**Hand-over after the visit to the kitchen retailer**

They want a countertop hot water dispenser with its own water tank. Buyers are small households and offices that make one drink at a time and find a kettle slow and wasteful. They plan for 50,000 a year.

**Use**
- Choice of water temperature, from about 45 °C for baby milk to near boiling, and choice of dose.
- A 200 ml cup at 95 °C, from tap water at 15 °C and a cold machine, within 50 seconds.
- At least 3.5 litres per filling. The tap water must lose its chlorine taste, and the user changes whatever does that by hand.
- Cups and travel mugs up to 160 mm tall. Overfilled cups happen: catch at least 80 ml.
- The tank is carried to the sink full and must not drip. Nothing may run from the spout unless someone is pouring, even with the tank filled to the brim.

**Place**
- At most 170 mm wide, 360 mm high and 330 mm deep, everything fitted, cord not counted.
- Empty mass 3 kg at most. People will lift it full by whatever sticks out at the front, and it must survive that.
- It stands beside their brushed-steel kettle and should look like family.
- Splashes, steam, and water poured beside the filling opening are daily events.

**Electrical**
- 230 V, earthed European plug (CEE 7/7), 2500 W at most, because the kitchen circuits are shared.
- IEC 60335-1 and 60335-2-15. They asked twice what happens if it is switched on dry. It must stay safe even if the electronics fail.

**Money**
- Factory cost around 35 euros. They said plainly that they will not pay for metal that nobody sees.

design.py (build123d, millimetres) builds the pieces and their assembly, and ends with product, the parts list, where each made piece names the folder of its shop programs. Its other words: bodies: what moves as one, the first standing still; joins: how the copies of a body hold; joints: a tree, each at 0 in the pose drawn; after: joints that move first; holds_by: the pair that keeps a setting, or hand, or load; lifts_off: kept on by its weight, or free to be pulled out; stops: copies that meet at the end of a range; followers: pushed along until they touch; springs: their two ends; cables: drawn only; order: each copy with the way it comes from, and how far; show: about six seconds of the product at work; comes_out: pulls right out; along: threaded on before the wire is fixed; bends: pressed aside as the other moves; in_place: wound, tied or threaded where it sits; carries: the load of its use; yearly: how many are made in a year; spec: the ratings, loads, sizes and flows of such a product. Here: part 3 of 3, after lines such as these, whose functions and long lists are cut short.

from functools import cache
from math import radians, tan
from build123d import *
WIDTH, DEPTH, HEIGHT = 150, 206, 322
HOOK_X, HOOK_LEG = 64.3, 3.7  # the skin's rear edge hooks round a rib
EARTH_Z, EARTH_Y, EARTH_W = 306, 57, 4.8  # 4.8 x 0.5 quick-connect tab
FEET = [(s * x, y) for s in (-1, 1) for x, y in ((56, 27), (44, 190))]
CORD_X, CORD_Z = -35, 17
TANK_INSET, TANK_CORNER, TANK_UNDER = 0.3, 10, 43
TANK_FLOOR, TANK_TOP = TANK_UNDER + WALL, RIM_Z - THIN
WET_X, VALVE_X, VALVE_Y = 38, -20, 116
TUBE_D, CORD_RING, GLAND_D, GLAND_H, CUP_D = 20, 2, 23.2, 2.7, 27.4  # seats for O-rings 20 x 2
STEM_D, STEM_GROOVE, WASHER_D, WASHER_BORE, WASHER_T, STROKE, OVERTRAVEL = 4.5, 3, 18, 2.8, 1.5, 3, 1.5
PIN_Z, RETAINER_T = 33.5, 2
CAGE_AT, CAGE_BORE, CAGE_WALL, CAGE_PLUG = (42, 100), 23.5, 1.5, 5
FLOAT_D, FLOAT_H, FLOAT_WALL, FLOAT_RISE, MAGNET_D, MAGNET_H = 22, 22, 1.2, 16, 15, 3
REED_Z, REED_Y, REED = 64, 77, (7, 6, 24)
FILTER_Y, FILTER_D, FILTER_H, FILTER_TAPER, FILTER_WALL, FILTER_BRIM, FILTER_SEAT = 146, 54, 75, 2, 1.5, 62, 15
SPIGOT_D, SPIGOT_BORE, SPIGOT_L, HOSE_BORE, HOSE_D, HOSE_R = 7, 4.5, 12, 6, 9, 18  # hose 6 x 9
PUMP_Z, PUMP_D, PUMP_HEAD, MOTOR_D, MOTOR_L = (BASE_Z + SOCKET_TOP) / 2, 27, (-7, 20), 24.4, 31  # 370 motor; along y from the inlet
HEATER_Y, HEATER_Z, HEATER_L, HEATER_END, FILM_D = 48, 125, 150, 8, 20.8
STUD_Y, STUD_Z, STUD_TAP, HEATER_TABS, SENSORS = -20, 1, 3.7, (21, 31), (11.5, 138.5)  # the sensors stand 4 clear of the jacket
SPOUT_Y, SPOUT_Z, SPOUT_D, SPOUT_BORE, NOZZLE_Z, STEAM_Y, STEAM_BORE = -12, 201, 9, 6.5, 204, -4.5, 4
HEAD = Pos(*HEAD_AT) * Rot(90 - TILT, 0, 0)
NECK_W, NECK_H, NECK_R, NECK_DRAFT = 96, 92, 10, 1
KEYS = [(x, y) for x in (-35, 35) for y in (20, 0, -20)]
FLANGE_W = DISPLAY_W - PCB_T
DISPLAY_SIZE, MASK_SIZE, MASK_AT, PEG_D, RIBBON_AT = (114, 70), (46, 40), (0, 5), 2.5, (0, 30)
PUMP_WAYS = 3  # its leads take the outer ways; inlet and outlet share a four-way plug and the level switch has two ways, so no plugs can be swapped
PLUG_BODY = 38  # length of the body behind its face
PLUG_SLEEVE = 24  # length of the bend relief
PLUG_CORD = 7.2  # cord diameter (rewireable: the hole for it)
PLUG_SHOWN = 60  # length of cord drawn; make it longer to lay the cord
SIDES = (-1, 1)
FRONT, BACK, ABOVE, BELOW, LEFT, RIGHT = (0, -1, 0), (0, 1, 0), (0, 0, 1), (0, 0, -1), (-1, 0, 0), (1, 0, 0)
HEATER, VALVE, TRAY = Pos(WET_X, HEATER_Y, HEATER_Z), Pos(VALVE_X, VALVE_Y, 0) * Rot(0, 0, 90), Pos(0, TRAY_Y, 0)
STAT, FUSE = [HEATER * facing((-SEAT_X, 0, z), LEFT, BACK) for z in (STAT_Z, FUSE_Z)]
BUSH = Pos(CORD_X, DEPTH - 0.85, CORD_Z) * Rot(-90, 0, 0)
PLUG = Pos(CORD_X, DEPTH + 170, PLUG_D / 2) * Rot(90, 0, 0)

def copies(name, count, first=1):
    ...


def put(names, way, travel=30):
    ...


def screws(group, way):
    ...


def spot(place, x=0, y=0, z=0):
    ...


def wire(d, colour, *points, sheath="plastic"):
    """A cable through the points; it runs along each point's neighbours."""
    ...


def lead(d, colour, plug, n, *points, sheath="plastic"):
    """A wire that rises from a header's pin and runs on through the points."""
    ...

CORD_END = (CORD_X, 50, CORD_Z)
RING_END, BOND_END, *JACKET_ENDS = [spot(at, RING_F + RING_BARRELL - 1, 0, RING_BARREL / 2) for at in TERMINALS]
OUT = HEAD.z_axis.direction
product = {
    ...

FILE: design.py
    "stops": [
        {"joint": "tank", "at": 0, "between": ["Tank-1", "Deck-1"]},
        {"joint": "hopper", "at": 0, "between": ["Hopper-1", "Tank-1"]},
        {"joint": "filter", "at": 0, "between": ["Filter cap-1", "Hopper-1"]},
        {"joint": "lid", "at": 0, "between": ["Lid-1", "Hopper-1"]},
        {"joint": "valve", "at": -STROKE, "between": ["Valve washer-1", "Tank-1"]},
        {"joint": "valve", "at": OVERTRAVEL, "between": ["Valve retainer-1", "Tank-1"]},
        {"joint": "float", "at": 0, "between": ["Float-1", "Tank-1"]},
        {"joint": "float", "at": FLOAT_RISE, "between": ["Float lid-1", "Cage cap-1"]},
        {"joint": "tray", "at": 0, "between": ["Tray-1", "Front panel-1"]},
    ],

    "followers": [{"joint": "valve", "between": ["Valve stem-1", "Socket-1"], "toward": -1}],
    "bends": [["Socket seal-1", "Tank-1"]],  # the lip is drawn as moulded; the neck bends it outward
    "springs": [{"copy": "Valve spring-1", "from": ["valve", [VALVE_X, VALVE_Y, PIN_Z + RETAINER_T]], "to": ["tank", [VALVE_X, VALVE_Y, TANK_UNDER]]}],

    "cables": [
        # wires end in crimped plugs and sleeved receptacles, and the cord is 1.5 m long
        wire(PLUG_CORD, "black", spot(PLUG, z=PLUG_BODY + PLUG_SLEEVE + PLUG_SHOWN), spot(BUSH, z=20), spot(BUSH), (CORD_X, 170, CORD_Z), (CORD_X - 6, VALVE_Y, CORD_Z), (CORD_X, 84, CORD_Z), CORD_END),
        lead(2.5, "brown", "mains", 0, (CORD_X - 6, 36, 52), (CORD_X - 2, 40, 26), CORD_END),
        lead(2.5, "blue", "mains", 1, (CORD_X - 2, 36, 52), (CORD_X + 2, 40, 26), CORD_END),
        wire(2.5, "#9acd32", CORD_END, (CORD_X + 8, 44, 12), (10, 44, 12), (26, 38, 24), (WET_X, 30, 80), (*RING_END[:2], RING_END[2] - 12), RING_END),
        *[wire(2, "#9acd32", BOND_END, (22, BOND_END[1], BOND_END[2] + 4), (18, 26, 190), (s * 20, 30, 230), (s * 26, 32, 280), (s * 50, 36, EARTH_Z), (s * (HOOK_X - 2), 46, EARTH_Z), (s * HOOK_X, EARTH_Y, EARTH_Z)) for s in SIDES],
        # the heater's wires have silicone insulation
        wire(2.5, "#9acd32", JACKET_ENDS[0], (56, *JACKET_ENDS[0][1:]), (63, 24, 140), (63, 24, 164), (JACKET_ENDS[1][0], 30, JACKET_ENDS[1][2]), JACKET_ENDS[1], sheath="rubber"),
        lead(2.5, "brown", "heater", 1, (-33, 30, 102), (-28, 30, 140), (-12, 34, 195), (-8, HEATER_Y + 4, 220), spot(STAT, 6, 0, 20), sheath="rubber"),
        wire(2.5, "brown", spot(STAT, -6, 0, 20), spot(STAT, -6, 3, 28), spot(FUSE, 6, -3, 28), spot(FUSE, 6, 0, 20), sheath="rubber"),
        wire(2.5, "brown", spot(FUSE, -6, 0, 20), spot(FUSE, -10, 0, 28), (6, 31, 186), (WET_X - 6, 23, 166), spot(HEATER, 0, -19.4, HEATER_TABS[1]), sheath="rubber"),
        lead(2.5, "blue", "heater", 0, (-37, 30, 102), (-24, 28, 126), (10, 28, 142), (WET_X - 6, 23, 146), spot(HEATER, 0, -19.4, HEATER_TABS[0]), sheath="rubber"),
        *[lead(1.3, colour, "pump", n * (PUMP_WAYS - 1), (14 + 2 * n, 34, 140), (20 + 2 * n, 40, 50), (28, 52, PUMP_Z + 3 * n), *[(WET_X - 5.25, y, PUMP_Z - 0.7 + 1.4 * n) for y in (66, 70, 80, 86)],
               (22, 104, 32 + 2 * n), (16, 150, 32 + 2 * n), (WET_X - 10, 176, PUMP_Z + 6 * n), (WET_X - 8 + 16 * n, VALVE_Y + PUMP_HEAD[1] + MOTOR_L, PUMP_Z)) for n, colour in enumerate(("red", "black"))],
        *[lead(1.1, "white", "level", n, (14 + 2 * n, 33, 150), (20 + 2 * n, 40, 95), (28 + 2 * n, 58, 70), (CAGE_AT[0] - 1 + 2 * n, 63, REED_Z - 8), (CAGE_AT[0] - 1 + 2 * n, REED_Y - REED[1], REED_Z - 8)) for n in (0, 1)],
        *[lead(1.1, "yellow", plug, n, (30, 27, 176 + 2 * n), (56, 32, HEATER_Z + (z + 55) / 2 + 2 * n), (58, 42, HEATER_Z + z + (5 if z < 55 else -5)), spot(HEATER, TUBE_D / 2 + 2.4, 2 * n - 1, z))
          for plug, z in zip(("inlet", "outlet"), SENSORS) for n in (0, 1)],
        lead(4, "grey", "display", 3.5, (-30, 32, 200), (-14, 32, 265), (0, 24, 275), (0, 10, 278), spot(HEAD, *RIBBON_AT, FLANGE_W - 12), spot(HEAD, *RIBBON_AT, FLANGE_W)),  # a flat ribbon of eight cores
    ],
    "order": [
        put("Chassis", ABOVE),
        put("Reed switch", FRONT), put("Tank guide", BACK), screws("guide", FRONT),
        {"group": "heater", "steps": [
            put(["Heater tube-1", "Heater film-1", "Heater jacket-1", *copies("Heater tab", 2), *copies("Heater sensor", 2)], ABOVE),
            put([f"{unit} {part}-1" for unit in ("Thermostat", "Thermal fuse") for part in ("cap", "bracket", "body", "tabs")], LEFT),
            put(copies("Cut-out screw", 4), LEFT),
            put(["Earth terminal-4"], RIGHT), put(["Earth washer-2"], RIGHT), put(["Earth screw-2"], RIGHT),
            put(["O-ring-1"], BELOW), put(["O-ring-2"], ABOVE), put(["Heater mount-1"], BELOW), put(["Heater mount-2"], ABOVE),
            put("Cold hose", BELOW), put(["Hose clamp-8"], BELOW, 40), put(["Hose clamp-7"], BELOW), put("Check valve", BELOW)]},
        put(["@heater"], FRONT, 100), screws("mounts", FRONT),
        {"group": "power", "steps": [put("Power board", FRONT), put(["Relay-1", "Comparator-1"], FRONT), put("Heat sink", FRONT), put("Triac", FRONT), put(["Triac screw-1", "Sink screw-1"], FRONT),
                                     put(copies("Triac washer", 2), BACK), put(copies("Triac nut", 2), BACK)]},
        put(["@power"], FRONT, 60), screws("power", FRONT),
        {"group": "pump", "steps": [put("Pump", ABOVE), put("Cradle", BACK), put("Feed hose", LEFT), put(["Hose clamp-1"], LEFT, 40), put(["Hose clamp-2"], LEFT),
                                    put("Socket", LEFT), put("Socket seal", ABOVE)]},
        # the bushing is closed round the cord before it is snapped in, and the cores' receptacles pass its hole one by one
        {"group": "deck", "steps": [put("Deck", ABOVE), put(["@pump"], BELOW, 40), screws("socket", ABOVE), put("Cord bushing", BACK)]},
        put(["@deck"], BACK, 50), screws("ties", FRONT),
        # the deck is still open below and the chassis in front: the riser is crimped at both ends, and the earth rings are screwed on
        {"put": ["Riser hose-1"], "in_place": "threaded"}, {"put": ["Hose clamp-3", "Hose clamp-4"], "along": "Riser hose-1"},
        *[put([f"Earth terminal-{n}"], FRONT) for n in (1, 2, 3)], put("Earth washer", FRONT), put("Earth screw", FRONT),
        {"group": "separator", "steps": [put("Separator", ABOVE), put("Separator cover", ABOVE)]},
        {"group": "display", "steps": [put("Display board", OUT), put(copies("Touch spring", len(KEYS)), OUT), put("Light mask", OUT)]},
        {"group": "window", "steps": [put("Bezel", OUT), put("Lens film", OUT), put("Lens", OUT)]},
        {"group": "front", "steps": [  # on the bench, where the separator's spigot stands free behind the panel
            put("Front panel", FRONT), put("Head", FRONT, 40), screws("head", FRONT), put("Spout grommet", -HEAD.y_axis.direction),
            {"put": ["@separator"], "path": [[0, 0, 19.5], list(OUT * 90)]}, screws("separator", FRONT),
            put(["@display"], OUT), screws("display", OUT), put(["@window"], OUT),
            put("Hot hose", BACK), {"put": ["Hose clamp-6", "Hose clamp-5"], "along": "Hot hose-1"}]},
        # the front comes in high and lowers the hose on the heater, whose clamp is crimped from the open top with side-jaw pincers
        {"put": ["@front"], "path": [[0, 0, SPIGOT_L], [0, -60, SPIGOT_L]]}, screws("panel", BACK),
        put("Base", BELOW, 40), screws("base", BELOW), put(copies("Foot", len(FEET)), BELOW),
        put(["Left skin-1", "Right skin-1"], ABOVE, HEIGHT), put("Top cover", ABOVE), screws("cover", BACK),
        {"group": "float", "steps": [put("Float", ABOVE), put("Magnet", ABOVE), put("Float lid", ABOVE)]},
        {"group": "stem", "steps": [put("Valve stem", ABOVE), put("Valve washer", BELOW)]},
        {"group": "filter", "steps": [put("Filter cup", ABOVE), put("Carbon fill", ABOVE, 80), put("Filter seal", ABOVE), put("Filter cap", ABOVE)]},
        {"group": "tank", "steps": [put("Tank", ABOVE), put(["@float"], ABOVE, 280), put("Cage cap", ABOVE, 240),
                                    put(["@stem"], ABOVE, 290), put("Valve spring", BELOW), put("Valve retainer", BELOW)]},
        put(["@tank"], ABOVE, 300), put("Hopper", ABOVE, 110), put(["@filter"], ABOVE, 170), put("Lid", ABOVE),
        put("Tray", FRONT, 50), put("Grille", ABOVE),
        put(["Plug-1", "Plug contacts-1"], BACK),  # it comes moulded on the cord
    ],
    "show": [
        {"move": {"lid": 40}, "seconds": 0.8}, {"move": {"float": FLOAT_RISE}, "seconds": 0.6}, {"move": {"lid": 0}, "seconds": 0.6},
        {"light": True, "seconds": 1.5}, {"move": {"float": 0}, "seconds": 0.6},
        {"move": {"tank": 60, "tray": 50}, "seconds": 1}, {"move": {"tank": 0, "tray": 0}, "seconds": 1},
    ],
    "carries": [{"on": ["Grille-1"], "newtons": 15}, {"on": ["Tank-1"], "newtons": 40}],
    "spec": {
        "size": [None, WIDTH, HEIGHT], "volts": 230, "watts": 2200, "hot": {"Heater film-1": 150, "Heater jacket-1": 140, "Heater tube-1": 110, "Hot hose-1": 100, "Separator-1": 100},
        "loads": [{"on": "Head-1", "newtons": 65, "way": ABOVE, "at": spot(HEAD, 0, -NECK_H / 2, FLANGE_W - 5)}],  # lifted by the head, full
        "flows": [{"of": "water", "bar": 0.2, "in": [0, FILTER_Y, TANK_FLOOR + 20], "out": [0, SPOUT_Y, SPOUT_Z + 2], "open": {"tank": 0}, "shut": {"tank": STROKE + 1}, "bore": 3}],
    },
}
